**Kick-off: camera robot for tabletop filming**

We are going to build a six-axis camera robot arm on a rolling pedestal. Our buyers are studios and rental houses that film food, drinks and small products. Many work on hired stages, so the rig moves often. We plan 60 a year. This is a premium product: motion and picture come before price, but the volume is small.

**Motion**
- Carry 10 kg at 1,100 mm, measured from the turning axis to the wrist centre. The load's centre lies up to 100 mm in front of the tool face and 50 mm off its axis.
- In permanent studios, sweep about the vertical axis at 300°/s at full reach. Their owners allow work on the floor.
- On hired stages the floor may not be touched. There it must sweep at 125°/s at full reach.
- Film level with the lens anywhere from 1.0 to 1.7 m above the floor.
- Repeat a move within ±0.1 mm, for shots built from several passes.

**Place**
- The pedestal stands and rolls within a 750 mm square, as the set table is close by.
- Complete mass is 320 kg at most, without the controller.
- Expect splashes, flour and smoke. Compressed air at up to 6 bar is available.
- No cable may hang outside between pedestal and wrist, where it would catch props or show in shot.

**Interfaces**
- Tool face: ISO 9409-1-31.5-4-M5.
- Camera: body 116 × 160 × 140 mm with 1/4-20 threads. Lens support: 15 mm rods, 60 mm apart, 85 mm below the lens axis.
- At the wrist: 24 V at 1.5 A, and one signal each way.
- The controller is a separate project in its own cabinet. It supplies 325 V servo outputs and 24 V.

**Safety**
- A stop command or loss of mains must neither tip the rig nor drop the camera.

Processes and suppliers are open.

The designer's answer:

### What a full-reach sweep does to the floor

The hard case is the arm stretched out level with 10 kg. I estimate its mass times distance from the turning axis at 27.6 kg·m, about 1.29 m above the floor. Its weight gives 27.6 × 9.81 = 271 Nm of tilt. At 300°/s (5.24 rad/s) it also pulls outward with 27.6 × 5.24² = 757 N, which adds 977 Nm. The total is about 1,250 Nm.

At 125°/s the sum is only 440 Nm. Speeding up at 4 rad/s² adds 142 Nm at right angles, so the resultant is 463 Nm.

### Heavy plate for hired stages, anchors for full speed

The feet stand 508 mm apart. With 10 kg on the flange I count 271 kg for the rig, on the low side, so it resists 271 × 9.81 × 0.254 = 675 Nm. That is nearly 1.5 times the free-standing case and far too little for 300°/s.

Ballast with a margin of 1.5 would need 1,875 / (9.81 × 0.254) = 750 kg, against 320 allowed. Wider feet would have to stand 1.4 m apart, against a 750 mm square. So there are two ways of standing. Free, the controller plans every move to 470 Nm. For full speed, four M12 anchors clamp the floor plate onto its levelled feet.

At 15 Nm each anchor gives 15 / (0.2 × 0.012) = 6.25 kN. Four give 25 kN, or 6,350 Nm over the feet. That is 5 times the sweep and 1.4 times the 4,500 Nm set for several axes at their limits together. The anchors form a 240 mm square inside the cabinet, reached through its door, so no anchor stands where people trip over it.

A key releases full speed, but a key alone can't tell whether the anchors are in. Without them the sweep puts 1,250 Nm on a rig that resists 675 Nm and tips it over. So a 20 kN force washer lies under each anchor nut, and its lead runs to the controller through an 18 mm hole in the floor plate. Before each move, with the arm at rest, all four must read at least 5 kN. That gives 4 × 5,000 × 0.254 = 5,080 Nm over the feet, still above the 4,500 Nm. If one reads less or its lead is broken, the controller keeps to the free-standing limits. Like the studs, the force washers belong to the studio's floor.

The floor plate is 586 mm square and 50.8 mm thick, about 137 kg. A 12.7 mm plate would leave 419 Nm of resistance, less than the 470 Nm limit. Above it stands a welded cabinet of 45 mm steel tube. At 4,500 Nm toward a corner, a post takes 4,500 / (√2 × 0.348) = 9.1 kN, or 19 MPa.

### An arm that folds, not a track

A slider with a pan-tilt head would need 2.2 m of track for 1,100 mm each way. A jointed arm fits the square. Its lengths are 25 mm from the turning axis to the shoulder, 560 mm to the elbow and 515 mm to the wrist. The shoulder is 1,273.5 mm above the floor, which suits tabletop work.

Each of the three bending joints sits in a fork: the reducer on the near side, a ball bearing on a hollow trunnion on the far side. A one-sided joint would be simpler, but the harness would then have to pass through each reducer. Here it enters through the trunnion. The link arm is hollowed at the front so that it can fold toward the column.

### Torque, axis by axis

One arc-minute of backlash at 1,100 mm is 0.32 mm, more than the whole ±0.1 mm band. That rules out ordinary planetary gears. Every axis gets a strain wave reducer with its own crossed roller bearing. Rated output is motor torque × ratio × about 0.75, capped by the reducer.

| Axis | Static load, Nm | Rated / peak, Nm |
|---|---|---|
| A1 turn | none | 192 / 395 |
| A2 shoulder | 262 | 280 / 459 |
| A3 elbow | 105 | 140 / 204 |
| A4 forearm roll | 21 | 38 / 96 |
| A5 wrist bend | 21 | 28 / 56 |
| A6 tool roll | 5 | 14 / 30 |

For A1, the inertia is at most 27.6 × 1.29 = 36 kg·m². The peak torque then gives 11 rad/s², and 300°/s is reached in about half a second. The motor turns at 50 × 80 = 4,000 rev/min. A2 has only 7% in hand when it holds the stretched arm, so long holds there are its thermal limit.

A1, A2 and A4 use hollow built-in motors. A3 and A5 use ordinary servomotors laid across the link, with toothed belts. In line with its reducer, the A3 motor would reach 202 mm from the arm's mid-plane; with the belt, the cover ends at about 114 mm.

The shoulder reducer drives the column through a steel hub. Its sixteen M6 screws hold 7.9 kN × 0.12 × 16 × 0.0535 m = 810 Nm by friction, against a peak of 459.

### Castings for sixty arms a year

The seven housings are sand-cast A356, mostly with 6 mm walls. Milling the link arm from solid would start from a block of 712 × 172 × 146 mm, 48 kg. Die-casting tools would not pay at 60 a year. Sand casting asks for 2° of draft, machining stock on the seats and openings that support the cores. At the link arm's waist the peak torque gives under 10 MPa, so stiffness and castability set the wall.

The six domed covers are printed in resin and painted. Shafts, hub and trunnions are turned steel. Lids, motor plates and brackets are laser-cut sheet.

### Wires that twist and wind

On A1 and A4 the harness runs through the axis in a steel tube that turns with the reducer's output, clear of the fast rotor shaft, and twists along free lengths of 278 and 334 mm. Over A2, 410 mm of it lies in a turn and a half and winds like a clock spring. Ties on both sides of each joint from A1 to A5 keep the movement between them.

There are three main looms, each finished on the bench, and short leads for the hollow motors and the sockets. In the arm, 325 V phases and low voltage have separate plugs that cannot be mixed. A socket under the wrist brings out 24 V and the two signals.

Lip seals, O-rings and gaskets close the arm. Air enters through a 0.5 mm orifice, and a relief valve keeps it under 20 mbar, so a 6 bar line cannot overload the covers.

### Hanging the camera

The camera hangs in a cage from an adapter on the standard flange. The cage slides in on a dovetail, so nobody holds 7 kg while starting screws. Two M5 screws then clamp it, and a third keeps it from sliding out if they are lost.

### Building and servicing it

The hollow motors are built on the bench and slid into their reducers. The A1 drive goes down into the base, then the column goes on, and the arm's loom is drawn through both before the column's lid closes. The link arm slides between the column's ears and is held by hub and trunnion; elbow and wrist follow. Plugging, mastering and covers come last, and the arm is lifted onto the pedestal whole. Belts and plugs are reached under covers and lids; for the plugs in the base, the arm is first lifted off the pedestal.

### Check against the brief

- **10 kg at 1,100 mm:** the reach is met; 25 + 560 + √(515² + 25²) = 1,100.6 mm. The load isn't shown yet, as A2's 280 Nm against 262 rests on estimated masses and efficiency. Weighed parts and the motor's warm rating must confirm it, or A2 needs a larger drive.
- **300°/s at full reach:** A1 and the tightened anchors allow it, but it is missed with 10 kg hung for a level lens. The load, 190 mm below the wrist, puts 10 × 1.1 × 5.24² × 0.19 = 57 Nm on A5, over its peak of 56. A5 needs a stronger reducer and motor.
- **125°/s untouched floor:** met, with a tilt margin of nearly 1.5 at 4 rad/s². At full reach A1 and A2 may not both move at this limit.
- **Lens height 1.0 to 1.7 m:** met. The lens hangs 212 mm below the wrist centre. At 1.0 m the link arm rises 45°, the forearm falls 65° and A5 stands at 25°. At 1.7 m the link arm is upright, the forearm rises 6° and A5 stands at 96° of its 120°.
- **±0.1 mm:** to be tested.
- **750 mm square:** met; about 640 mm with the casters turned outward.
- **320 kg:** met; I estimated 268 kg, and the pedestal as drawn brings it to about 286 kg.
- **Splashes and dust:** to be tested.
- **No outside cable:** met between pedestal and wrist.
- **Tool face, camera and rods:** met; seven M5 threads on 31.5 mm, among them the standard's four, 1/4-20 camera screws, and 15 mm rods 60 mm apart, 70 + 15 = 85 mm below the lens axis.
- **24 V at 1.5 A, two signals:** met; the lines are laid out for 2 A.
- **Stopping:** to be tested with the controller, which must ramp the axes down before the brakes close. The A2 brake holds 3 × 120 = 360 Nm against 262, and A4's 0.8 × 80 = 64 against 21. Those of A3, A5 and A6 have no rating yet; they must be ordered with more than 1.05, 0.27 and 0.07 Nm at the motor. If a fault closes the A2 brake at 125°/s while the rig stands free, I estimate that two feet hop by up to 10 mm. That hazard stays open: before release the brake must be made to close more softly, or A2 be slowed when the rig stands free.
- **Cost:** not costed.

The anchor check is still to be tested with the controller, before the first delivery: each nut is slackened in turn, and full speed must stay locked.

I accept some weak spots. The foot pads creep, so anchor torque is checked each shooting day. The end stops are renewed after a crash at full speed. The column and link arm may hold small voids in their thick places, so the first castings are X-rayed.

design.py (build123d, millimetres) builds the pieces and their assembly, and ends with product, the parts list, where each made piece names the folder of its shop programs. Its other words: bodies: what moves as one, the first standing still; joins: how the copies of a body hold; joints: a tree, each at 0 in the pose drawn; couples: gears, screws, belts and cables; order: each copy with the way it comes from, and how far; show: about six seconds of the product at work; yearly: how many are made in a year; spec: the ratings, loads, sizes and flows of such a product; drives: what moves each axis; tools: tool points with their payload; harnesses: wires and cables with their ends, holds and runs, cut to length. Part 1 of 5:

FILE: design.py
"""Six-axis camera robot, 10 kg at 1100 mm, on a rolling steel pedestal, with a caged cinema camera."""

import math
from bisect import bisect
from collections import namedtuple
from functools import cache
from itertools import accumulate

from build123d import *


# ---------------------------------------------------------------- axes and pose
SHOULDER_HIGH, SHOULDER_AHEAD = 400, 25
ARM_LONG, ELBOW_OFFSET, FORE_LONG, HEAD_LONG = 560, 25, 515, 90
POSE = {"A1": 0, "A2": -73.5, "A3": 126.5, "A4": 0, "A5": 37, "A6": 0}
RANGE = {"A1": (-170, 170), "A2": (-190, 45), "A3": (-120, 156), "A4": (-185, 185), "A5": (-120, 120), "A6": (-350, 350)}
RATIO = {"A1": 80, "A2": 120, "A3": 100, "A4": 80, "A5": 80, "A6": 80}
# The resolvers repeat with each motor turn, so every axis has a mechanical zero:
# at these angles a key drops into two grooves (A1, A4, A6), or a pin passes through the far trunnion and its ear into the next link (A2, A3, A5).
MASTERED = {"A1": 0, "A2": -90, "A3": 90, "A4": 0, "A5": 0, "A6": 0}
MASTER_KEY, MASTER_DEEP, MASTER_PIN = 3.175, 2, 4

# ---------------------------------------------------------------- shop sizes
STOCK, WIDE_STOCK, WALL, DRAFT, PRINT_LONG = 3, 6, 6, 2, 30  # castings: machining stock, that at the rim of a wide drafted face, wall, draft, core prints
SLIP, BOND, LEAD = 0.04, 0.05, 0.5  # off the shaft: pilots, bonded seats; lead-in chamfer
RING_FIT, PIN_FIT = 0.02, 0.03  # bearing seats are N7 with a shoulder, as thin rings bear no more; pins stand in holes that are reamed under size
TAIL_FIT, JOURNAL_PLAY = 0.01, 0.025  # ground: rotor shafts are k5 in their bearings; they slide into the wave generators, and the trunnions into their bearings, on retaining compound
FLATS_PLAY = 0.1  # off the flats of the rotor shafts; in the wave generators the retaining compound fills it
THIN, SHEET, PLATE = 1.9, 3.04, 7.94
EDGE_BREAK = 0.5  # round both faces of the pedestal's plates and its door, and on the ends of the camera's rods
FOAM, FOAM_FITTED = 3, 2  # shoulder screws hold the covers down on their foam, and squeeze it by a third
GASKET, SQUEEZED = 2, 1.6  # flat rubber, free and fitted
QUARTER = 6.35  # 1/4-20 UNC, the camera thread of ISO 1222
PITCH = {3: 0.5, 4: 0.7, 5: 0.8, 6: 1, QUARTER: 1.27, 8: 1.25, 10: 1.5, 20: 2.5}
CLEAR = {3: 3.4, 4: 4.5, 5: 5.5, 6: 6.6, QUARTER: 6.8, 8: 9, 10: 11}

# The sides of a piece: each frame's z points out of the work.
UP, DOWN, AHEAD, BEHIND, NEAR, FAR = Rot(0, 0, 0), Rot(180, 0, 0), Rot(0, 90, 0), Rot(0, -90, 0), Rot(90, 0, 0), Rot(-90, 0, 0)

# Machined features, in the frame of their side.
Facing = namedtuple("Facing", "name z x0 x1 y0 y1 stock shoulder", defaults=(7, False))  # a shoulder stands at x0
Seat = namedtuple("Seat", "name d top floor lead at", defaults=(0, (0, 0)))
Holes = namedtuple("Holes", "name points z d depth kind through", defaults=("drill", False))  # kind: drill, flat, tap or ream
Slot = namedtuple("Slot", "name runs width top floor")


def ring(pcd, count, start=0.5):
    """Points on a pitch circle; the first lies start pitches from +x."""
    return [(pcd / 2 * math.cos(a := math.tau * (k + start) / count), pcd / 2 * math.sin(a)) for k in range(count)]


def corners(x, y):
    return [(x, y), (-x, y), (-x, -y), (x, -y)]


def shifted(points, x, y=0):
    return [(u + x, v + y) for u, v in points]


def flipped(points):
    """The same points as seen from the DOWN side."""
    return [(x, -y) for x, y in points]


def spot(frame, x=0, y=0, z=0):
    return [round(v, 4) for v in (frame * Pos(x, y, z)).position]


def way(frame, x=0, y=0, z=1):
    return [round(v, 6) for v in ((frame * Pos(x, y, z)).position - frame.position).normalized()]


def seen(frame, points):
    return [tuple(spot(frame, *p)[:2]) for p in points]


# ---------------------------------------------------------------- drives
class Screws(namedtuple("Screws", "pcd count m")):
    @property
    def points(self):
        return ring(self.pcd, self.count)

    def master(self, turn=0):
        """Where the mastering pin stands, between two of the screws."""
        return ring(self.pcd, 1, turn / 360)


class Reducer(namedtuple("Reducer", "size od drum nose flange fixed out pin shaft oring")):
    """A strain wave unit along z: output face at 0, output drum to nose, fixed flange behind it."""

    @property
    def long(self):
        return self.nose + self.flange

    @property
    def dowel(self):
        return [(self.out.pcd / 2, 0)]


SIZE32 = Reducer(32, 142, 120, 22, 24, Screws(132, 12, 5), Screws(68, 8, 8), 6, 30, (46, 2))
SIZE25 = Reducer(25, 107, 86, 20, 20, Screws(98, 12, 4), Screws(66, 8, 6), 5, 14, (46, 2))
SIZE20 = Reducer(20, 90, 72, 17, 20, Screws(84, 12, 3), Screws(58, 8, 4), 4, 20, (24, 1.5))
SIZE17 = Reducer(17, 80, 64, 16, 16.5, Screws(73, 12, 3), Screws(39, 8, 3), 3, 8, (24, 1.5))
SIZE14 = Reducer(14, 70, 54, 14, 14.5, Screws(63, 6, 3), Screws(47, 6, 3), 3, 8, (24, 1.5))
HUB_PILOT, PILOT_DEEP, HEADS_SUNK = 40, 4, 3
DRUM_CORD, DRUM_GLAND = 1.5, (1.3, 2)  # the O-rings on the drums of A3 and A5: cord; height and width of the gland


class Hollow(namedtuple("Hollow", "unit can stator stack rotor seat bore bearing brake_d brake resolver flats tail_d ties tails tube bush lead_hole circlip")):
    """A built-in hollow motor along z, from the back of its reducer."""

    @property
    def wall(self):
        return STATOR_AT + self.stack + 1

    @property
    def bearing_at(self):
        return self.wall + 3

    @property
    def back(self):
        return self.bearing_at + self.bearing[2] + 1

    @property
    def long(self):
        return self.back + self.brake + self.resolver

    @property
    def leads(self):
        return (self.brake_d + self.lead_hole) / 2 + 0.5


Circlip = namedtuple("Circlip", "groove wide thick")  # grooves to DIN 472
STATOR_AT, HUB_OUT, DRIVE_FLATS, INPUT_SEAL = 3, 1, 10, (5, 7)  # the wave generator's hub stands out of the reducer; length of its flats; height and width of its seal
LARGE = Hollow(SIZE32, 118, 100, 30, 58, 40, 24, (30, 42, 7), 80, 16, 11, 28, 27, Screws(109, 4, 4), Screws(70, 4, 4), (22, 1), (30, 35), 8, Circlip(44.5, 1.85, 1.75))
SMALL = Hollow(SIZE20, 77, 60, 24, 36, 26, 14.5, (20, 32, 7), 50, 14, 11, 18, 17.5, Screws(68.5, 4, 3), Screws(43, 4, 3), (13, 0.5), (17, 21), 7, Circlip(33.7, 1.3, 1.2))
# A steel guide tube keeps the harness off each fast shaft. It is bonded into the output, and each end lies in a flanged acetal bush with a flared mouth.
# The tail bush, in a cap that the resolver centres, is its second bearing: 0.5 mm at least stays between tube and shaft.
CAP_THICK, CAP_SPIGOT, BUSH_SOCKET, BUSH_PLAY, BUSH_FIT, TUBE_FLOAT, COLUMN_EYE = 10, 1, 6, 0.3, 0.08, 0.5, 32

Servo = namedtuple("Servo", "square long pilot screws shaft")
Belt = namedtuple("Belt", "unit servo long wide pulley key end_screw clamps tab adjuster")
PULLEY_TEETH, BELT_PITCH, PULLEY_D, PULLEY_RIM, RIM_THICK = 24, 5, 37.06, 42, 1.52
GROOVE_DEEP, GROOVE_R, TIP_R = 2.16, 1.65, 0.48  # HTD 5M
ELBOW_BELT = Belt(SIZE25, Servo(60, 118, 50, Screws(70, 4, 4), 14), 475, 12, 15, (5, 10), 5, [(41, -22), (-41, 22)], 58, 20)
WRIST_BELT = Belt(SIZE17, Servo(40, 82, 30, Screws(46, 4, 3), 8), 325, 6, 9, (2, 6), 3, [(29, -15), (-29, 15)], 42, 16)
HEAD_SERVO = Servo(38, 74, 30, Screws(46, 4, 3), 8)
TAB_WIDE, TAB_HIGH, ADJUSTER_HIGH, ADJUSTER_OUT, ANVIL = 14, 18, 11, 8, 6
BIG_BEARING, ELBOW_BEARING, WRIST_BEARING = (70, 90, 10), (65, 85, 10), (40, 52, 7)  # 61814, 61813, 61808
BIG_BORE, ELBOW_BORE, WRIST_BORE = 92, 86, 54  # the bores of the ears that take hub and trunnions; each far one is bored through its near ear
HUB_SCREWS, BIG_TRUNNION_SCREWS, WRIST_TRUNNION_SCREWS = Screws(107, 16, 6), Screws(99, 6, 3), Screws(61, 4, 3)
# The hub's screws hold 814 Nm by friction (7.9 kN each, 0.12) against A2's peak of 459; its dowel clocks it, and would bear that peak alone.
HUB_PIN, HUB_PIN_LONG, HUB_PIN_AT, HUB_FLANGE = 8, 16, ring(HUB_SCREWS.pcd, 1), 7
TIE_SPAN = 56
TIE_HOLES = [(0, TIE_SPAN / 2), (0, -TIE_SPAN / 2)]
# A tongue beside an axis, off it by half the bundle. The tie sits in two notches, or in a window where the bundle crosses the tongue.
Bracket = namedtuple("Bracket", "screw m off long notches notch")
TONGUE_WIDE, TONGUE_END = 10, 8
TONGUE_EDGES = (TONGUE_WIDE / 2, -TONGUE_WIDE / 2)
LARGE_BRACKET = Bracket(LARGE.tails.points[0], LARGE.tails.m, 5.5, 66, TONGUE_EDGES, (5, 3))
SMALL_BRACKET = Bracket(SMALL.tails.points[0], SMALL.tails.m, 4, 46, TONGUE_EDGES, (5, 3))
HEAD_BRACKET = Bracket((18, 5), 3, 9, 49, (0,), (3, 5))
WAY_BRACKET = Bracket((28, 24), 3, 6, 28, TONGUE_EDGES, (5, 3))  # reaches into the column's cable way, and holds the harness off its cast edge
COIL_BRACKET = Bracket((-7, 7), 3, -17, 73, (0,), (3, 5))  # reaches out through the shoulder trunnion, and carries the inner end of the A2 coil
WINDOW_BRACKET = Bracket((15, TIE_SPAN / 2), 4, 3.5, 19, TONGUE_EDGES, (5, 3))  # stands over the wrist's window, and ends the run that A4 twists
COIL_TURN, TAIL_TIE = 90, (-8, 4)

Buffer = namedtuple("Buffer", "d high m stud")  # polyurethane, 90 Shore A
LARGE_BUFFER, SMALL_BUFFER, SHOULDER_BUFFER = Buffer(25, 8, 6, 5), Buffer(15, 5, 4, 4), Buffer(24, 7, 4, 5)


def bracket_holes(b):
    return [b.screw, *flipped([b.screw])]


def centres(belt):
    return (belt.long - PULLEY_TEETH * BELT_PITCH) / 2


def anvil(belt):
    """Where the pin stands that the adjusting screw pushes against, seen from the motor."""
    return belt.tab - ADJUSTER_OUT + belt.adjuster + ANVIL / 2, 0


# ---------------------------------------------------------------- pedestal
FLOOR_PLATE, FLOOR_THICK, FLOOR_CORNER, UNDERSIDE = 586, 50.8, 30, 98
CABINET, POST, POST_LONG, RAIL_HIGH, TUBE_WALL, TUBE_CORNER, VENT = 393, 45, 712, 40, 3, 4, 6
TOP_PLATE, TOP_THICK, TOP_CORNER = 414, 12.7, 15
DECK = UNDERSIDE + FLOOR_THICK
SEAT = DECK + POST_LONG + TOP_THICK
OPENING, OPENING_HIGH, PANEL_SUNK, PANEL_GAP, DOOR_GAP = CABINET - 2 * POST, POST_LONG - 2 * RAIL_HIGH, 4, 0.4, 3
FOOT_AT, FOOT_D, FOOT_STUD, FOOT_HIGH = 254, 95, 20, 258
# For work at full speed, four M12 floor anchors draw the plate down onto its levelled feet. They stand inside the cabinet, and are tightened through its door.
# Their studs, force washers, locked nuts and flush bonded sleeves belong to the studio's floor; with the studs out, the rig rolls away.
ANCHOR_AT, ANCHOR_HOLE = 120, 14.5  # clearance for M12 to ISO 273, coarse
SENSOR_AT, SENSOR_HOLE = (-120, 0), 18  # lets the force washers' leads out under the plate, with their M12 plugs
CASTER_AT, CASTER_TRAIL, CASTER_WHEEL, CASTER_AXLE, CASTER_TURN = 250, 30, 76, 40, -26
CASTER_HOLES = corners(40, 22)
HANDLE_OUT, HANDLE_WIDE, HANDLE_ARM, GRIP_LONG, GRIP_THICK = 50, 25, 12, 160, 6
LOCK_ASIDE, LOCK_UP, LOCK_D, LOCK_FLATS, HINGE_D, HINGE_APART = -120, 160, 19, 16, 12, 440
DOOR_LEAF, DOOR_CORNER = (OPENING - 2 * DOOR_GAP, OPENING_HIGH - 2 * DOOR_GAP), 2
DOOR_STOP = (14, 560)

# ---------------------------------------------------------------- base and column: z up from the arm's seat
BASE_R, BASE_TOP, BASE_SEAM, BASE_FOOT, BASE_LUG, BASE_BLEND = 102, 238, 226, 104, 18, 8
BASE_BOLTS, BASE_PINS = corners(85, 85), [(-60, 94), (-60, -94)]
# A round pin places the base and a diamond pin clocks it; its narrow lands let the two pitches differ by 0.18 mm either way
BASE_PIN, PIN_SHANK, PIN_HEAD, PIN_NOSE, ROUND_HEAD, DIAMOND_HEAD, DIAMOND_LAND = 8, 12, 9, 5, 7.98, 7.95, 1.5
A1_FACE = 244
A1_LEDGE = A1_FACE - SIZE32.long
BOTTOM_D, BOTTOM_OPENING, BOTTOM_SUNK, BOTTOM_SCREWS = 188, 164, 7.5, Screws(176, 6, 4)
BOX_FACE, BOX_DEEP = 141, 46
BOX = [(208, 68), (97, 88), (8, 62)]  # height and half width at each corner of the connector box
BOX_SCREWS = [(z, s * y) for z, y in ((197, 59), (97, 77), (19, 54)) for s in (1, -1)]
BOX_WINDOW, BOX_TIE = (26, 100, 22), 84  # from, to, half width
BOARD, BOARD_THICK, BOARD_AT, BOARD_SPACERS = (56, 112), 1.6, 156, (6, 14)
BOARD_HOLES = corners(BOARD[0] / 2 - 4, BOARD[1] / 2 - 4)
RESOLVER_PLUGS, DATA_PLUG, USER_PLUG, TOOL_PLUG = {axis: 29 - 14 * k for k, axis in enumerate(POSE)}, 42, 38, 4  # along the boards' lower edges
EXCITERS = {axis: (f"EXC{k // 2 + 1}+", f"EXC{k // 2 + 1}-") for k, axis in enumerate(POSE)}  # two resolvers to an amplifier
MOTOR_SOCKET, MOTOR_CUTOUT, MOTOR_SOCKET_HOLES = (80, -22), (66, 36), corners(41.5, 16)  # Han 10 B bulkhead housing
CONTACT_PITCH = (6, 4.5)
DATA_SOCKET, USER_SOCKET, AIR_FITTING, EARTH_STUD = (58, 34), (92, 48), (164, -30), (45, 45)
# Sealing air comes in through an orifice, 15 l/min even from a 6 bar line, and a relief valve keeps the arm under 20 mbar: 51 N on a column cover
AIR_ORIFICE, RELIEF_VALVE = 0.5, (124, 58)
BOX_EARTH, BOX_EARTH_HIGH = (50, -58), 24
# The A1 stop is keyed into a pocket of the base. Its post is a wedge, so that the column's lug lands flat on a pad at STOP_ANGLE.
# All stops bear the drive's peak torque and a run-in at teaching speed; after a crash at full speed they are renewed.
STOP_BLOCK, STOP_FOOT, STOP_CORNER, STOP_AT, STOP_SEAT, STOP_BOSS, STOP_PAD, STOP_ANGLE = (28, 76, 54), 21, 10, -119, 205, 16, (27, 22, 5), 170.8
STOP_HOLES = [(0, 26), (0, -26)]
LUG_HALF, LUG_TIP = 7, (128, 246)
COLUMN_FOOT, COLUMN_FLOOR, HUMP_TOP = 240, 254, 303
HUMP = [(255, 0, BASE_R), (275, -6, 93), (293, -12, 81), (HUMP_TOP, -14, 71)]  # height, centre, radius
LID_D, LID_OPENING, LID_SEAT, LID_SCREWS = 108, 86, HUMP_TOP - 3, Screws(98, 6, 3)
EAR_IN, EAR_FLOOR, EAR_OUT, EAR_LEAN, EAR_LEDGE = 74, 84, 101, 7, -141
# The ears run down through the hump to the turntable, and the cable way's sill lies above the far gasket, so that both covers seal all round
HUMP_FLOOR, EAR_FILLET, WAY_SILL = COLUMN_FLOOR + 2, 4, 265
# The column's ears and their covers: distance up from A2, front edge, back edge.
EAR_ROOT = [(-150, -41, 92), (-105, -42, 99), (-70, -55, 99), (-35, -77, 93), (0, -85, 85)]
EAR_RIM = [(-150, -26, 77), (-105, -31, 89), (-70, -43, 87), (-35, -64, 81), (0, -73, 73)]
COLUMN_COVER = [(-140, -24, 78, 17, 2), (-105, -29, 86, 25, 2.4), (-70, -41, 85, 31, 2.5), (-35, -62, 79, 35, 2.4), (71, -71, 71, 35, 2.2)]
COLUMN_COVER_SCREWS = [(64, -17), (-110, -9), (-98, 73)]  # the top one stands in the rim, clear of the hub
COLUMN_TIE, WAY_TIE, COLUMN_EARTH = (-80, SHOULDER_AHEAD), (-124, SHOULDER_AHEAD), (-108, 58)
# Two buffers on each of two cast lands stop A2, 100 mm or more from the axis and square to the link arm
HUMP_LANDS, LAND, LAND_HOLES = [Pos(-73, 0, 300.5) * Rot(0, -7, 0), Pos(67, 0, 291) * Rot(0, 39, 0)], (14, 28), [(0, 13), (0, -13)]

# ---------------------------------------------------------------- link arm: x from A2 to A3, y to the back, z along the axes
BARREL_R, BARREL_HALF, BARREL_LIP, A2_FACE = 86, 72, 2, 73
A2_LEDGE = A2_FACE - SIZE32.long
# x, front edge, front crease, back crease, back edge, half width
ARM_ROWS = [(0, -62, -20, 74, 84, 69), (60, -45, -2, 69, 77, 69), (110, -37, 1, 65, 72, 69), (190, -27, 2, 62, 68, 71), (262, -24, -1, 62, 66, 73),
            (315, -31, -23, 62, 66, 73), (360, -39, -36, 63, 66, 73), (420, -49, -46, 63, 66, 73), (490, -59, -56, 64, 66, 73), (ARM_LONG, -66, -64, 64, 66, 73)]
ARM_SEAT, ARM_SEAT_FROM, FORK_HALF, A3_FACE = 70, 280, 56, 44
ARM_CROTCH = [(372, -43), (461, 1), (421, 71)]  # the floor of the fork, which clears the folded forearm
ELBOW_MOTOR_TURN = -5  # the belt leans to the back of the arm
ARM_WINDOW, ARM_TIE, ARM_EARTH = (334, 440, -5, 37), (408, 16), (385, 46)
# x, front edge, back edge, height, fullness
ARM_COVER = [(281, -6, 61, 7, 4), (298, -14, 61, 8, 3.6), (311, -20, 62, 17, 3.2), (333, -28, 62, 22, 2.8), (348, -32, 62, 35, 2.6), (362, -35, 62, 41, 2.6),
             (385, -40, 62, 42, 2.6), (480, -54, 63, 42, 2.6), (ARM_LONG + 64, -64, 64, 42, 2.4)]
ARM_COVER_SCREWS = [(291, 50), (291, 3), (328, 14), (420, 56), (420, -39), (485, 57), (485, -48), (ARM_LONG + 60, 0)]

# ---------------------------------------------------------------- forearm: x from A3 to A5
ELBOW_HALF, ELBOW_WEB, ELBOW_END, TUBE_R, A4_FACE = 54, 37, 227, 51, 232
A4_LEDGE = A4_FACE - SIZE20.long
ELBOW_ROWS = [(-66, -73, 69, -52, 52, 5, 0), (22, -69, 71, -52, 52, 5, 0), (55, -51, 73, -52, 52, 4.4, 0), (86, -33, 74, -52, 52, 3.6, 0),
              (125, -29, 75, -52, 52, 3, 0), (183, -27, 77, -52, 52, 3, 0), (236, -27, 77, -52, 52, 3, 0)]
ELBOW_HEEL = (70, "z")
ELBOW_LID_AT, ELBOW_LID_D, ELBOW_OPENING, ELBOW_LID_SEAT, ELBOW_LID_SCREWS = (100, 22), 72, 52, 45, Screws(62, 4, 3)  # over the A4 plugs
DATUM = 12  # reamed through a web with the far bearing seat, and clocked for the near pilot
EXTENSION_FROM, EXTENSION_TO, EXTENSION_BORE, EXTENSION_WEB, WRIST_PILOT, PILOT_LONG, WRIST_R = 229, 354, 70, 8, 92, 3, 50
WRIST_BOLTS, WRIST_PIN, WRIST_WALL, DRIVER_HOLE = corners(26, 31), [(0, 40.5)], 366, 9.5
WRIST_SEAT, WRIST_FORK, WRIST_NOSE, A5_FACE = 49, 40, FORE_LONG + 6, 31
WRIST_ROWS = [(x, -w, -f, f, w, h) for x, w, f, h in ((346, 50, 18, 48), (EXTENSION_TO + 1, 50, 18, 48), (365, 50, 44, 52), (450, 50, 45, 52), (WRIST_NOSE, 47, 45, 52))]
WRIST_CROTCH = [(431, -54), (462, 0), (431, 54)]
WRIST_WINDOW, WRIST_TIE, WINDOW_TIE, WRIST_EARTHS = (370, 442, -22, 22), (420, 0), (378, 0), [(406, -32), (406, 32)]
WRIST_COVER = [(365, -43, 43, 32, 3.6), (400, -44, 44, 32, 3.6), (470, -44, 44, 32, 3.6), (WRIST_NOSE + 45, -45, 45, 32, 4)]
WRIST_COVER_SCREWS = [(x, s * y) for x, y in ((378, 36), (430, 38), (486, 38)) for s in (1, -1)] + shifted(ring(82, 12, -1)[:3], WRIST_NOSE)
WRIST_PLUGS = 385  # two threads for cable holders, closed by screws
HEAD_R, HEAD_HALF, HEAD_WEB, HEAD_SEAM, HEAD_END, A6_FACE = 39, 38, 25, 58, 82, 75
A6_LEDGE = A6_FACE - SIZE14.long
ELBOW_GAUGE, EXTENSION_GAUGE = 64, 310  # the cartridges carry the level that checks the mastered forearm
TOOL_SOCKET = 424
ELBOW_EARTH, ELBOW_EARTH_SEAT = (ELBOW_LID_AT[0] + 19, ELBOW_LID_AT[1]), 41  # on a lug just under the lid
HEAD_EARTH = (-SIZE17.out.pcd / 2, 0)  # between two output screws, outside the O-ring
# Tool flange to ISO 9409-1-31.5-4-M5.
FLANGE_D, FLANGE_SPIGOT, FLANGE_RECESS, FLANGE_STEP = 58, 40, 20, 6
FLANGE_PIN, *FLANGE_HOLES = ring(31.5, 8, 0)

# ---------------------------------------------------------------- camera rig: from the flange's centre, z up, the lens toward -y
ADAPTER_LONG, CAGE_WIDE, CAGE_THICK, CAGE_FRONT, CAGE_BACK, CAGE_CORNER = 16, 62, 10, -175, 60, 6
# The whole rig slides into the adapter on a dovetail. Two screws on wedge-locking washers draw its plate against the adapter's face with 11 kN.
# If both were lost it would hang in the dovetail, between the cage's screw heads in front and a safety screw behind
DOVETAIL_WIDE, DOVETAIL_DEEP, DOVETAIL_ANGLE, DOVETAIL_LIFT, DOVETAIL_PLAY, RAIL_LONG, TOOL_SCREW_GRIP = 38, 5, 60, 0.3, 0.15, 58, 5.5
RIG_SCREWS, SAFETY_SCREW, WEDGE_WASHER = [(24, 0), (-24, 0)], [(22, 34)], (5.4, 9, 1.8)
DOVETAIL_FLOOR = ADAPTER_LONG - DOVETAIL_DEEP
CAMERA, CAMERA_FRONT, LENS_D, LENS_LONG, CAP_D = (116, 160, 140), -95, 95, 115, 104
Bridge = namedtuple("Bridge", "rod apart wide high rod_from rod_long")
UPPER_BRIDGE = Bridge(19, 104, 150, 26, -295, 300)  # 19 mm accessory rods for the lens motor, which swings to the lens; they carry no matte box
LOWER_BRIDGE = Bridge(15, 60, 98, 30, -300, 300)  # 15 mm lightweight standard: 60 apart, 85 under the lens axis
BRIDGE_AT, BRIDGE_THICK, BRIDGE_SLIT, BRIDGE_SCREW, BRIDGE_CORNER = (-80, -46), 22, 1.5, 15, 1.5
CAGE_HOLES = [(s * BRIDGE_SCREW, y) for y in BRIDGE_AT for s in (1, -1)]
CAMERA_TOP = -ADAPTER_LONG - CAGE_THICK - UPPER_BRIDGE.high
LENS_AXIS = CAMERA_TOP - CAMERA[2] / 2

# ---------------------------------------------------------------- frames
BASE = Pos(0, 0, SEAT)
SHOULDER = Pos(SHOULDER_AHEAD, 0, SHOULDER_HIGH) * NEAR * Rot(0, 0, 90)  # in the column: x up, y back, z to the near side
NEAR_EAR, FAR_EAR = (SHOULDER * side * Pos(0, 0, EAR_OUT) * Rot(0, -EAR_LEAN, 0) for side in (UP, DOWN))
ARM = BASE * SHOULDER * Rot(0, 0, -90 - POSE["A2"])
ELBOW = ARM * Pos(ARM_LONG, 0) * Rot(0, 0, -POSE["A3"])
FORE = ELBOW * Pos(0, ELBOW_OFFSET)
HEAD = FORE * Pos(FORE_LONG, 0) * Rot(0, 0, -POSE["A5"])
FLANGE = HEAD * Pos(HEAD_LONG, 0) * AHEAD
RIG = FLANGE * DOWN * Rot(0, 0, -90)
ELBOW_MOTOR = Pos(ARM_LONG, 0, ARM_SEAT) * Rot(0, 0, ELBOW_MOTOR_TURN) * Pos(-centres(ELBOW_BELT), 0)  # in the link arm
WRIST_MOTOR = Pos(FORE_LONG - centres(WRIST_BELT), 0, WRIST_SEAT)  # in the wrist housing


def on_slope(a, b, along):
    """A flat seat just under the floor of a fork, along mm from a toward b, with z out of the metal."""
    run = (Vector(b) - Vector(a)).normalized()
    out = Vector(abs(run.Y), -run.X * math.copysign(1, run.Y))
    return Location(Plane(Vector(a) + run * along - out * 0.5, x_dir=(0, 0, 1), z_dir=out))


ARM_BUFFERS = [on_slope(ARM_CROTCH[1], ARM_CROTCH[0], 68), on_slope(ARM_CROTCH[1], ARM_CROTCH[2], 59)]
WRIST_BUFFERS = [on_slope(WRIST_CROTCH[1], end, 46) for end in WRIST_CROTCH[::2]]
BARREL_BUFFER = Pos(40, 79) * Rot(0, 0, 83) * AHEAD  # a fender; the column's buffers stop A2 five degrees before it could reach the lid


# ================================================================ shapes that several pieces use
def broken(points):
    """A profile of (r, z) in which (r, z, c) is a corner with a chamfer c."""
    out = []
    for before, (r, z, *c), after in zip(points[-1:] + points, points, points[1:] + points[:1]):
        out += [(r + (p[0] - r) * (f := c[0] / math.dist(p[:2], (r, z))), z + (p[1] - z) * f) for p in (before, after)] if c else [(r, z)]
    return out


def turned(points, mode=Mode.ADD):
    """Revolves a profile about z in the open part."""
    with BuildSketch(Plane.XZ) as half:
        Polygon(*broken(points), align=None)
    revolve(half.sketch, Axis.Z, mode=mode)


def spun(points):
    return Solid.revolve(Face(Wire.make_polygon([(r, 0, z) for r, z in broken(points)])), 360, Axis.Z)


def band(bore, d, z0, z1, edge=0):
    """The profile of a ring, or of a disc if the bore is 0."""
    c = (edge,) if edge else ()
    return [(bore / 2, z0), (d / 2, z0, *c), (d / 2, z1, *c), (bore / 2, z1)]


def outline(points, radius=0):
    face = Face(Wire.make_polygon(points))
    face = face if face.normal_at().Z > 0 else Face(Wire.make_polygon(points[::-1]))
    return face.fillet_2d(radius, face.vertices()) if radius else face


def oblong(x0, x1, y0, y1):
    return [(x0, y0), (x1, y0), (x1, y1), (x0, y1)]


def prism(points, z0, z1, radius=0):
    return Solid.extrude(Pos(0, 0, z0) * outline(points, radius), (0, 0, z1 - z0))


def block(x0, x1, y0, y1, z0, z1, radius=0, mode=Mode.ADD):
    """Extrudes a rectangle along z in the open part."""
    extrude(Pos(0, 0, z0) * outline(oblong(x0, x1, y0, y1), radius), z1 - z0, dir=(0, 0, 1), mode=mode)


def inset(points, by):
    """A polygon with each side moved inward."""
    turn = math.copysign(1, sum(a[0] * b[1] - a[1] * b[0] for a, b in zip(points, points[1:] + points[:1])))
    out = []
    for a, b, c in zip(points[-1:] + points, points, points[1:] + points[:1]):
        m, n = (Vector(0, 0, turn).cross(Vector(q) - Vector(p)).normalized() for p, q in ((a, b), (b, c)))
        out.append(tuple(Vector(b) + (m + n) * (by / (1 + m.dot(n))))[:2])
    return out


def drafted(points, z0, z1, radius=0):
    """A prism that narrows away from the parting at z = 0."""
    levels = [z0, 0, z1] if z0 * z1 < 0 else [z0, z1]
    widest, slope = min(map(abs, levels)), math.tan(math.radians(DRAFT))
    return Solid.make_loft([Pos(0, 0, z) * outline(inset(points, (abs(z) - widest) * slope), radius).outer_wire() for z in levels], ruled=True)


def round_print(d, z0, z1):
    """A round core from z0 to the casting's face at z1, and its tapered print beyond."""
    end = z1 + math.copysign(PRINT_LONG, z1 - z0)
    return spun([(0, z0), (d / 2, z0), (d / 2, z1), (d / 2 - 3, end), (0, end)])


def hole_tool(holes):
    r, z, point = holes.d / 2, holes.z, math.tan(math.radians(31))
    if holes.through or holes.kind == "flat":
        return spun(band(0, holes.d, z - holes.depth, z))
    if holes.kind == "drill":
        return spun([(0, z), (r, z), (r, z - holes.depth), (0, z - holes.depth - r * point)])
    d, deep = pilot(holes)
    return spun([(0, z), (r, z), (r, z - holes.depth), (d / 2, z - holes.depth), (d / 2, z - deep), (0, z - deep - d / 2 * point)])


def pilot(holes):
    """Diameter and depth of the drill that goes before a tap or reamer."""
    if holes.kind == "tap":
        return round(holes.d - PITCH[holes.d] + 0.001, 1), holes.depth + 2 * PITCH[holes.d]
    return (holes.d - 0.2, holes.depth + 1) if holes.kind == "ream" else (holes.d, holes.depth)


def machine(cuts, side=UP):
    """Takes faces, seats, slots and holes off one side of the open part."""
    for cut in cuts:
        if isinstance(cut, Facing):
            tools = [prism(oblong(*cut[2:6]), cut.z, cut.z + cut.stock)]
        elif isinstance(cut, Seat):
            r = cut.d / 2
            mouth = [(r, cut.top - cut.lead), (r + cut.lead, cut.top)] if cut.lead else [(r, cut.top)]
            tools = [Pos(*cut.at) * spun([(0, cut.floor), (r, cut.floor), *mouth, (0, cut.top)])]
        elif isinstance(cut, Slot):
            with BuildSketch(Plane.XY.offset(cut.floor)) as slots:
                for a, b in cut.runs:
                    SlotCenterPoint((Vector(a) + Vector(b)) / 2, b, cut.width)
            tools = [Solid.extrude(face, (0, 0, cut.top - cut.floor)) for face in slots.sketch.faces()]
        else:
            tools = [Pos(*p) * hole_tool(cut) for p in cut.points]
        add([side * tool for tool in tools], mode=Mode.SUBTRACT)


def machine_sides(sides):
    for side, cuts in sides.values():
        machine(cuts, side)


def clearance(name, screws, z, depth):
    return Holes(name, screws.points, z, CLEAR[screws.m], depth, through=True)


def tapped(name, screws, z, depth, through=False):
    return Holes(name, screws.points, z, screws.m, depth, "tap", through)


def master_groove(start, end, top, deep=MASTER_DEEP):
    return Slot("mastering groove", [(start, end)], MASTER_KEY, top, top - deep)


def master_hole(points, z, through=0):
    """Through an ear of this thickness, or blind in a link."""
    return Holes("mastering hole", points, z, MASTER_PIN + 0.02, through or MASTER_PIN, "ream", bool(through))


def section(x, y0, y1, z0, z1, n, mid, slope, side):
    """The outline across X at x: y0 to y1 wide at height mid, z0 to z1 high. n: 2 an ellipse, 6 nearly square. Both halves lean in by slope."""
    y, half, edges = (y0 + y1) / 2, (y1 - y0) / 2, []
    for high in (z1 - mid, z0 - mid):
        lean = min(slope * abs(high), 0.6 * half)
        turns = [k * math.pi / 400 for k in range(401)]
        rise = [abs(math.sin(t)) ** (2 / n) if 0 < k < 400 else 0 for k, t in enumerate(turns)]
        fine = [Vector(x, y + (half - lean * r) * math.copysign(abs(math.cos(t)) ** (2 / n), math.cos(t)), mid + high * r) for t, r in zip(turns, rise)]
        run = [0, *accumulate((b - a).length for a, b in zip(fine, fine[1:]))]
        spots = [(bisect(run, s := run[-1] * k / 12) - 1, s) for k in range(1, 12)]
        points = [fine[0], *(fine[i] + (fine[i + 1] - fine[i]) * ((s - run[i]) / (run[i + 1] - run[i])) for i, s in spots), fine[-1]]
        ways = [Vector(0, -lean, sign * high).normalized() * (run[-1] / 12) for sign in (1, -1)]
        edges.append(Edge.make_spline(points, ways, parameters=list(range(13)), scale=False))
    return Wire([edges[0], Edge.make_line((x, y0, mid), (x, y1, mid))] if side else edges)


def rounded(row, depth, how):
    """Rows that close an end over depth: a "dome", a barrel about "z", or "flat" with an edge of that radius."""
    x, y0, y1, z0, z1, n, mid = row
    y, out = (y0 + y1) / 2, []
    for f in (0.12, 0.2, 0.3, 0.4, 0.5, 0.6, 0.7, 0.8, 0.87, 0.93, 0.97, 0.99, 1):
        fy, fz = {"dome": (f, f), "z": (f, 1 - (1 - f) ** 4 * 1.3), "flat": (1, 1)}[how]
        edge = abs(depth) * (1 - f) * (how == "flat")
        out.append((x + depth * (1 - math.sqrt(1 - f * f)), y + (y0 - y) * fy + edge, y + (y1 - y) * fy - edge, mid + (z0 - mid) * fz + edge, mid + (z1 - mid) * fz - edge, n, mid))
    return out


def even(rows, step=15):
    """Rows at even steps, on curves that pass through the given ones and never overshoot them."""
    steps = [math.hypot(b[0] - a[0], max(abs(v - u) for u, v in zip(a[1:5], b[1:5]))) for a, b in zip(rows, rows[1:])]
    rates = [[(v - u) / h for u, v in zip(a, b)] for a, b, h in zip(rows, rows[1:], steps)]
    slopes = [rates[0], *([2 * p * q / (p + q) if p * q > 0 else 0 for p, q in zip(a, b)] for a, b in zip(rates, rates[1:])), rates[-1]]
    out, count = [], min(max(round(sum(steps) / step), 20), 600 // step)
    for i in range(count):
        s, k = i * sum(steps) / (count - 1), 0
        while k < len(steps) - 1 and s > steps[k]:
            s, k = s - steps[k], k + 1
        t, h = s / steps[k], steps[k]
        out.append([(1 + 2 * t) * (1 - t) ** 2 * a + t * (1 - t) ** 2 * h * p + t * t * (3 - 2 * t) * b + t * t * (t - 1) * h * q
                    for a, b, p, q in zip(rows[k], rows[k + 1], slopes[k], slopes[k + 1])])
    return out


def laid(rows, wall, start, end, step):
    if wall:
        near = [(rows[max(k - 1, 0)], rows[min(k + 1, len(rows) - 1)]) for k in range(len(rows))]
        rows = [(r[0], *(r[i] + wall * math.hypot(1, (b[i] - a[i]) / (b[0] - a[0])) * (1 if i % 2 else -1) for i in range(1, 5)), *r[5:]) for r, (a, b) in zip(rows, near)]
    for sign, how in ((1, start), (-1, end)):
        if how:
            first, rest = (rows[0], rows[1:]) if sign > 0 else (rows[-1], rows[-2::-1])
            rows = (rounded((first[0] + sign * wall, *first[1:]), sign * max(how[0] - wall, 1), how[1]) + rest)[::sign]
    return even(rows, step)


def body(rows, wall=0, start=None, end=None, side=0, step=15):
    """A smooth solid along X through rows (x, y0, y1, z0, z1, n, mid). With wall: the room inside. With side: only what lies above mid."""
    rows = [(*r[:6], r[6] - side * bool(wall)) for r in laid(rows, wall, start, end, step)]
    near = [(rows[max(k - 1, 0)], rows[min(k + 1, len(rows) - 1)]) for k in range(len(rows))]
    steep = [min(math.hypot(1, max(abs(b[1] - a[1]), abs(b[2] - a[2])) / (b[0] - a[0])), 4) for a, b in near]
    return Solid.make_loft([section(*r, math.tan(math.radians(1.5)) * s, side) for r, s in zip(rows, steep)])


def flank(x, edge, crease, half):
    """A link's curved front or back, from its edge on the parting to the crease of a flat side."""
    return Edge.make_bezier((x, edge, 0), (x, edge + math.copysign(0.02 * half, crease - edge), 0.72 * half), (x, crease, half))


def beam(rows, ruled=False):
    """A link with two flat sides and curved flanks, through rows (x, front edge, front crease, back crease, back edge, half width)."""
    return Solid.make_loft([Wire([flank(x, y0, f0, h), Edge.make_line((x, f0, h), (x, f1, h)), flank(x, y1, f1, h),
                                  flank(x, y1, f1, -h), Edge.make_line((x, f1, -h), (x, f0, -h)), flank(x, y0, f0, -h)]) for x, y0, f0, f1, y1, h in rows], ruled)


def nose(row):
    """The half round that closes a beam about the axis at its last row."""
    x, y0, f0, _, _, h = row
    half = Wire([flank(x, y0, f0, h), *Wire.make_polygon([(x, f0, h), (x, 0, h), (x, 0, -h), (x, f0, -h)], close=False).edges(), flank(x, y0, f0, -h)])
    return Solid.revolve(Face(half), 180, Axis((x, 0, 0), (0, 0, 1)))


# ================================================================ castings
Casting = namedtuple("Casting", "skin rooms prints")  # the outer body, the cores inside it, and the cores that reach out of it


def pour(casting):
    add(casting.skin)
    for core in (*casting.rooms, *casting.prints):
        add(core, mode=Mode.SUBTRACT)


def cored(d):
    return d - 2 * STOCK


def box_outline(crown=0):
    """The connector box as seen from behind; crown raises a ridge at the parting."""
    top, bottom = ([(BOX[0][0] + crown, 0)], [(BOX[-1][0] - crown, 0)]) if crown else ([], [])
    return [*top, *BOX, *bottom, *flipped(BOX[::-1])]


LUG_CUTTER = 9.525
LUG_RUNS = [((s * 74.5, BASE_LUG + LUG_CUTTER / 2), (s * 112, BASE_LUG + LUG_CUTTER / 2)) for s in (1, -1)]
POCKET_CUTTER = 19.05
STOP_POCKET = shifted(corners(*((size + 0.2 - POCKET_CUTTER) / 2 for size in STOP_BLOCK[:2])), STOP_AT)
PIN_MOUTHS = [Seat("pin hole", BASE_PIN + 0.02, 0, -2, 1, at) for at in BASE_PINS]
BASE_SIDES = {
    "bottom": (DOWN, [Facing("mounting face", 0, -106, 106, -106, 106),
                      Seat("bottom plate recess", BOTTOM_D + 1, 0, -BOTTOM_SUNK, LEAD),
                      tapped("bottom plate screws", BOTTOM_SCREWS, -BOTTOM_SUNK, 7),
                      Holes("base bolts", BASE_BOLTS, 0, CLEAR[10], 22, through=True),
                      Holes("base pins", BASE_PINS, 0, BASE_PIN + 0.02, 22, "ream", True), *PIN_MOUTHS]),
    "top": (UP, [Facing("top face", BASE_TOP, -104, 104, -104, 104),
                 Seat("reducer seat", SIZE32.od, BASE_TOP, A1_LEDGE, 1),
                 Seat("motor passage", LARGE.can + 2, A1_LEDGE, A1_LEDGE - 15),
                 Slot("stop block pocket", list(zip(STOP_POCKET, STOP_POCKET[1:] + STOP_POCKET[:1])), POCKET_CUTTER, STOP_SEAT + 6, STOP_SEAT),
                 master_groove((0, BASE_R - 10), (0, BASE_R + 5), BASE_TOP),
                 tapped("reducer screws", SIZE32.fixed, A1_LEDGE, 14, True),
                 Holes("stop block screws", shifted(STOP_HOLES, STOP_AT), STOP_SEAT, 8, STOP_BOSS, "tap", True)]),
    "rear": (BEHIND, [Facing("box face", BOX_FACE, 4, 212, -90, 90),
                      Holes("box screws", BOX_SCREWS, BOX_FACE, 5, 11, "tap"),
                      Holes("board spacers", shifted(BOARD_HOLES, BOARD_AT), BOX_FACE, 3, 8, "tap", True),
                      Holes("tie bar and earth screws", [*shifted(TIE_HOLES, BOX_TIE), EARTH_STUD], BOX_FACE, 4, 8, "tap", True)]),
    "near": (NEAR, [Slot("bolt seats", LUG_RUNS, LUG_CUTTER, BASE_FOOT + 1, 74.5)]),
    "far": (FAR, [Slot("bolt seats", [flipped(run) for run in LUG_RUNS], LUG_CUTTER, BASE_FOOT + 1, 74.5)]),
}

@cache
def base_casting():
    low, top, back, sleeve = -WIDE_STOCK, BASE_TOP + WIDE_STOCK, BOX_FACE + WIDE_STOCK, SIZE32.od / 2 + 7
    foot = [(-BASE_FOOT, 90, 20), (-90, 103, 20.5), (0, 105, 22.5), (90, 103, 20.5), (BASE_FOOT, 90, 20)]  # y, half length, height
    with BuildPart() as blend:
        turned(band(0, 2 * (BASE_R + BASE_BLEND), BASE_LUG, BASE_LUG + 1 + BASE_BLEND))
        with Locations((0, 0, BASE_LUG + 1.5 + BASE_BLEND)):
            Torus(BASE_R + BASE_BLEND + 0.5, BASE_BLEND, mode=Mode.SUBTRACT)
        extrude(outline(inset([(s * x, s * y) for s in (1, -1) for y, x, _ in foot], 0.5)), BASE_SEAM, mode=Mode.INTERSECT)
    with BuildPart() as skin:
        turned([(0, low), (BASE_R + 1, low), (BASE_R, BASE_SEAM - 1.5), (BASE_R - 1, BASE_SEAM), (BASE_R, BASE_SEAM + 1.5), (BASE_R, top), (0, top)])
        loft([NEAR * Pos(0, 0, y) * outline(oblong(-x, x, low - 2, high), 2) for y, x, high in foot], ruled=True)
        add(blend.part)
        extrude(BEHIND * Pos(0, 0, 40) * outline(box_outline(2), 5), back - 40)
    drum = spun([(0, low), (BOTTOM_OPENING / 2, low), (BOTTOM_OPENING / 2, 17, 2), (96, 24, 3), (95.5, 231, 4), (sleeve, 231, 4), (sleeve, A1_LEDGE - 14, 5), (57, A1_LEDGE - 14),
                 (57, A1_LEDGE + STOCK), (cored(SIZE32.od) / 2, A1_LEDGE + STOCK), (cored(SIZE32.od) / 2, top), (0, top)])
    with BuildPart() as room:
        extrude(BEHIND * Pos(0, 0, 60) * outline(inset(box_outline(), WALL), 12), BOX_FACE - 68)
        turned(band(0, 2 * BASE_R + 2, 0, top), Mode.SUBTRACT)
        block(-back, -90, -STOP_BLOCK[1] / 2 - 4, STOP_BLOCK[1] / 2 + 4, STOP_SEAT - STOP_BOSS, top, mode=Mode.SUBTRACT)
        add([BEHIND * Pos(*p) * spun(band(0, 15, BOX_FACE - 17, back, 2)) for p in BOX_SCREWS], mode=Mode.SUBTRACT)
        extrude(BEHIND * Pos(0, 0, 70) * outline(oblong(30, 165, -42, 42), 15), 45)
    window = BEHIND * prism(oblong(*BOX_WINDOW[:2], -BOX_WINDOW[2], BOX_WINDOW[2]), BOX_FACE - 12, back, 8)
    covers = [NEAR * drafted(oblong(*size), -half, half) for size, half in
              (((-125, 125, -33, -2), 120), ((-120, 120, BASE_TOP + 2, top + 27), 118), ((-back - 27, -BOX_FACE - 2, 2, 225), 104))]
    return Casting(skin.part, [drum, room.part, window], covers)


def make_base():
    with BuildPart() as part:
        pour(base_casting())
        machine_sides(BASE_SIDES)
    return part.part


BOX_SIDES = {
    "front": (DOWN, [Facing("joint face", 0, 4, 212, -90, 90)]),
    "rear": (UP, [Facing("plate face", BOX_DEEP, 4, 212, -90, 90), Holes("screw holes", BOX_SCREWS, BOX_DEEP, 6.6, BOX_DEEP, through=True),
                  Holes("earth seat", [BOX_EARTH], BOX_EARTH_HIGH + STOCK, 14, STOCK, "flat"), Holes("earth screw", [BOX_EARTH], BOX_EARTH_HIGH, 4, 8, "tap")]),
}


@cache
def box_casting():
    low, high = -STOCK, BOX_DEEP + STOCK
    with BuildPart() as room:
        loft([Pos(0, 0, z) * outline(inset(box_outline(), by), 8) for z, by in ((low, 8.5), (high, 6.5))])
        add([Pos(*p) * spun([(0, low), (9.5, low), (7.5, high), (0, high)]) for p in BOX_SCREWS], mode=Mode.SUBTRACT)
        add(Pos(*BOX_EARTH, low) * drafted(oblong(-6.5, 6.5, -14, 6.5), 0, BOX_EARTH_HIGH + 2 - low, 4), mode=Mode.SUBTRACT)
    with BuildPart() as skin:
        loft([Pos(0, 0, z) * outline(inset(box_outline(2), by), 5) for z, by in ((low, 0), (high, 1.5))])
        add(room.part, mode=Mode.SUBTRACT)
    return Casting(skin.part, [], [])


def make_connector_box():
    with BuildPart() as part:
        pour(box_casting())
        machine_sides(BOX_SIDES)
    return part.part


def ear_outline(rows):
    up, r = Vector(1, 0), rows[-1][2]
    front, back = ([Vector(row[0], row[k]) for row in rows] for k in (1, 2))
    return Face(Wire([Edge.make_line(back[0], front[0]), Edge.make_spline(front, [front[1] - front[0], up]),
                      Edge.make_three_point_arc(front[-1], (r, 0), back[-1]), Edge.make_spline(back[::-1], [Vector(-1, 0.1), back[0] - back[1]])]))


EAR_FACING = Facing("cover seat", 0, EAR_LEDGE, 78, -78, 100, 20, True)
EAR_SEATS = [Seat("flange recess", 122, EAR_OUT + 9, EAR_FLOOR), Seat("ear bore", BIG_BORE, EAR_FLOOR, EAR_IN - 1, LEAD)]
# The pilot centres the column, and the dowel only clocks it: its slot points at the axis
DOWEL_FLOAT = 0.5
DOWEL_SLOT = Slot("dowel slot", [[(x + s * DOWEL_FLOAT, y) for s in (-1, 1)] for x, y in SIZE32.dowel], SIZE32.pin + SLIP, -A1_FACE, -COLUMN_FLOOR - 2.5)
COLUMN_SIDES = {
    "bottom": (DOWN, [Facing("underside", -COLUMN_FOOT, -104, 132, -104, 104),
                      Seat("output pilot", SIZE32.drum, -COLUMN_FOOT, -A1_FACE, LEAD), Seat("bush passage", COLUMN_EYE, -A1_FACE, -COLUMN_FLOOR - 1),
                      clearance("output screws", SIZE32.out, -A1_FACE, COLUMN_FLOOR - A1_FACE + 2),
                      DOWEL_SLOT, master_groove((0, 10 - BASE_R), (0, -BASE_R - 5), -COLUMN_FOOT)]),
    "top": (UP, [Seat("lid seat", LID_D + 1, HUMP_TOP + 1, LID_SEAT), Seat("screw seat", LID_OPENING - 1, COLUMN_FLOOR + 3, COLUMN_FLOOR),
                 tapped("lid screws", LID_SCREWS, LID_SEAT, WALL, True)]),
    "near seat": (NEAR_EAR, [EAR_FACING, Holes("cover screws", COLUMN_COVER_SCREWS, 0, 4, 8, "tap")]),
    "far seat": (FAR_EAR, [EAR_FACING._replace(y0=-100, y1=78),
                           Holes("cover, tie bar and earth screws", flipped([*COLUMN_COVER_SCREWS, *shifted(TIE_HOLES, *COLUMN_TIE), COLUMN_EARTH]), 0, 4, 8, "tap"),
                           Holes("bracket screws", flipped(shifted(bracket_holes(WAY_BRACKET), *WAY_TIE)), 0, WAY_BRACKET.m, 7.5, "tap")]),
    "near": (SHOULDER, [*EAR_SEATS, tapped("hub screws", HUB_SCREWS, EAR_FLOOR, EAR_FLOOR - EAR_IN, True),
                        Holes("hub dowel", HUB_PIN_AT, EAR_FLOOR, HUB_PIN - PIN_FIT, EAR_FLOOR - EAR_IN, "ream", True)]),
    "far": (SHOULDER * DOWN, [*EAR_SEATS, tapped("trunnion screws", BIG_TRUNNION_SCREWS, EAR_FLOOR, EAR_FLOOR - EAR_IN, True),
                              master_hole(BIG_TRUNNION_SCREWS.master(), EAR_FLOOR, EAR_FLOOR - EAR_IN)]),
    **{f"land {k}": (side, [Holes("buffers", LAND_HOLES, 0, LARGE_BUFFER.m, 7, "tap")]) for k, side in enumerate(HUMP_LANDS)},
}


@cache
def column_casting():
    foot, bosses = COLUMN_FOOT - WIDE_STOCK, [at * prism(corners(*LAND), -13, 0, 13) for at in HUMP_LANDS]
    with BuildPart() as hump:
        for z, x, r in HUMP:
            with BuildSketch(Plane.XY.offset(z)), Locations((x, 0)):
                Circle(r)
        loft()
        turned(band(0, 2 * BASE_R, foot, HUMP[0][0]))
        add([at * prism(inset(corners(*LAND), -1), 0, 15, 14) for at in HUMP_LANDS], mode=Mode.SUBTRACT)
        add(bosses)
    ear = Solid.make_loft([(SHOULDER * Pos(0, 0, EAR_IN) * ear_outline(EAR_ROOT)).outer_wire(), (NEAR_EAR * Pos(0, 0, STOCK) * ear_outline(EAR_RIM)).outer_wire()], True)
    with BuildPart() as skin:
        add(hump.part)
        add([ear, ear.mirror(Plane.XZ)])
        add(NEAR * drafted([(90, foot), (LUG_TIP[0], foot), LUG_TIP, (90, 265)], -LUG_HALF, LUG_HALF))  # the lug that meets the A1 stop
    with BuildPart() as room:
        for z, x, r in ((HUMP_FLOOR, 0, 93), (275, -6, 85), (HUMP_TOP - 7, -13, 69)):
            with BuildSketch(Plane.XY.offset(z)), Locations((x, 0)):
                Circle(r)
        loft()
        extrude(BEHIND * outline(oblong(HUMP_FLOOR, HUMP_TOP, -EAR_IN, EAR_IN), EAR_FILLET), BASE_R, both=True, mode=Mode.INTERSECT)
        add(bosses, mode=Mode.SUBTRACT)
        turned(band(0, LID_OPENING, HUMP_TOP - 10, HUMP_TOP))
        turned(band(0, cored(COLUMN_EYE), foot, COLUMN_FLOOR + 5))
    gap = NEAR * drafted([(-84, 251), (-130, 310), (-130, 520), (150, 520), (150, 340), (80, 251)], -EAR_IN, EAR_IN) - hump.part
    eye = spun([(0, EAR_IN), (cored(BIG_BORE) / 2, EAR_IN), (cored(BIG_BORE) / 2, EAR_FLOOR + STOCK), (59, EAR_FLOOR + STOCK, 2), (56, 140), (0, 140)])
    cable_way = [NEAR * drafted(oblong(-21, 21, WAY_SILL, 290), -135, -60, 6), NEAR * drafted(oblong(-19, 19, 275, 352), -135, -EAR_FLOOR - 1, 6)]
    under = NEAR * drafted(oblong(-125, 150, foot - 27, COLUMN_FOOT - 2), -118, 118)
    return Casting(skin.part, [room.part], [gap, SHOULDER * eye, SHOULDER * DOWN * eye, *cable_way, under])


def make_column():
    with BuildPart() as part:
        pour(column_casting())
        machine_sides(COLUMN_SIDES)
    return part.part


def fork_gap(crotch, end, wide):
    return [*crotch, (crotch[-1][0], wide), (end, wide), (end, -wide), (crotch[0][0], -wide)]


def buffer_flats(places, buffer):
    return [at * spun(band(0, buffer.d + 2, 0, 4)) for at in places]


def bearing_seats(bearing, face, through):
    return [Seat("bearing seat", bearing[1] - RING_FIT, face, face - bearing[2], LEAD), Seat("bearing shoulder", bearing[1] - 4, face - bearing[2], through)]


def drum_seats(unit, ledge, through, x):
    high, wide = DRUM_GLAND
    return [Seat("gland", unit.drum + 2 * high, ledge, ledge - wide, 0, (x, 0)), Seat("drum passage", unit.drum + 1, ledge - wide, through, 0, (x, 0))]


ARM_FACINGS = [Facing("barrel face", BARREL_HALF, -88, 88, -88, 88), Facing("cover seat", ARM_SEAT, ARM_SEAT_FROM, ARM_LONG + 68, -68, 68, 7, True)]
A3_LEDGE, A5_LEDGE = A3_FACE + SIZE25.nose, A5_FACE + SIZE17.nose
ARM_SIDES = {
    "near": (UP, [*ARM_FACINGS,
                  Seat("A2 reducer seat", SIZE32.od, BARREL_HALF, A2_LEDGE, 1),
                  Seat("motor passage", LARGE.can + 2, A2_LEDGE, A2_LEDGE - 15),
                  Seat("bearing seat", BIG_BEARING[1] - RING_FIT, -58, BARREL_LIP - BARREL_HALF),
                  Seat("A3 reducer seat", SIZE25.od, ARM_SEAT, A3_LEDGE, LEAD, (ARM_LONG, 0)),
                  *drum_seats(SIZE25, A3_LEDGE, FORK_HALF - 1, ARM_LONG),
                  tapped("A2 reducer screws", SIZE32.fixed, A2_LEDGE, 14, True),
                  Holes("A3 reducer screws", shifted(SIZE25.fixed.points, ARM_LONG), A3_LEDGE, 4, A3_LEDGE - FORK_HALF, "tap", True),
                  Holes("cover screws", ARM_COVER_SCREWS, ARM_SEAT, 4, 7.5, "tap"),
                  Holes("motor plate screws", seen(ELBOW_MOTOR, ELBOW_BELT.clamps), ARM_SEAT, 4, 14, "tap"),
                  Holes("anvil pin", seen(ELBOW_MOTOR, [anvil(ELBOW_BELT)]), ARM_SEAT, ANVIL - PIN_FIT, 8, "ream")]),
    "far": (DOWN, [*ARM_FACINGS, Seat("bearing shoulder", BIG_BEARING[1] - 4, BARREL_HALF, 58),
                   Seat("ear bore", ELBOW_BORE, ARM_SEAT, FORK_HALF - 1, LEAD, (ARM_LONG, 0)),
                   master_hole(BIG_TRUNNION_SCREWS.master(-90 - MASTERED["A2"]), BARREL_HALF),
                   master_hole(shifted(BIG_TRUNNION_SCREWS.master(), ARM_LONG), ARM_SEAT, ARM_SEAT - FORK_HALF),
                   Holes("trunnion screws", shifted(BIG_TRUNNION_SCREWS.points, ARM_LONG), ARM_SEAT, BIG_TRUNNION_SCREWS.m, 7.5, "tap"),
                   Holes("cover and earth screws", flipped([*ARM_COVER_SCREWS, ARM_EARTH]), ARM_SEAT, 4, 7.5, "tap"),
                   Holes("tie bar screws", flipped(shifted(TIE_HOLES, *ARM_TIE)), ARM_SEAT, 4, 11, "tap", True)]),
    **{f"buffer {k}": (side, [Holes("buffer", [(0, 0)], 0, LARGE_BUFFER.m, WALL, "tap", True)]) for k, side in enumerate(ARM_BUFFERS)},
    "back": (BARREL_BUFFER, [Holes("buffer seat", [(0, 0)], 4, 25, 4, "flat"), Holes("buffer", [(0, 0)], 0, 4, 6, "tap")]),
}
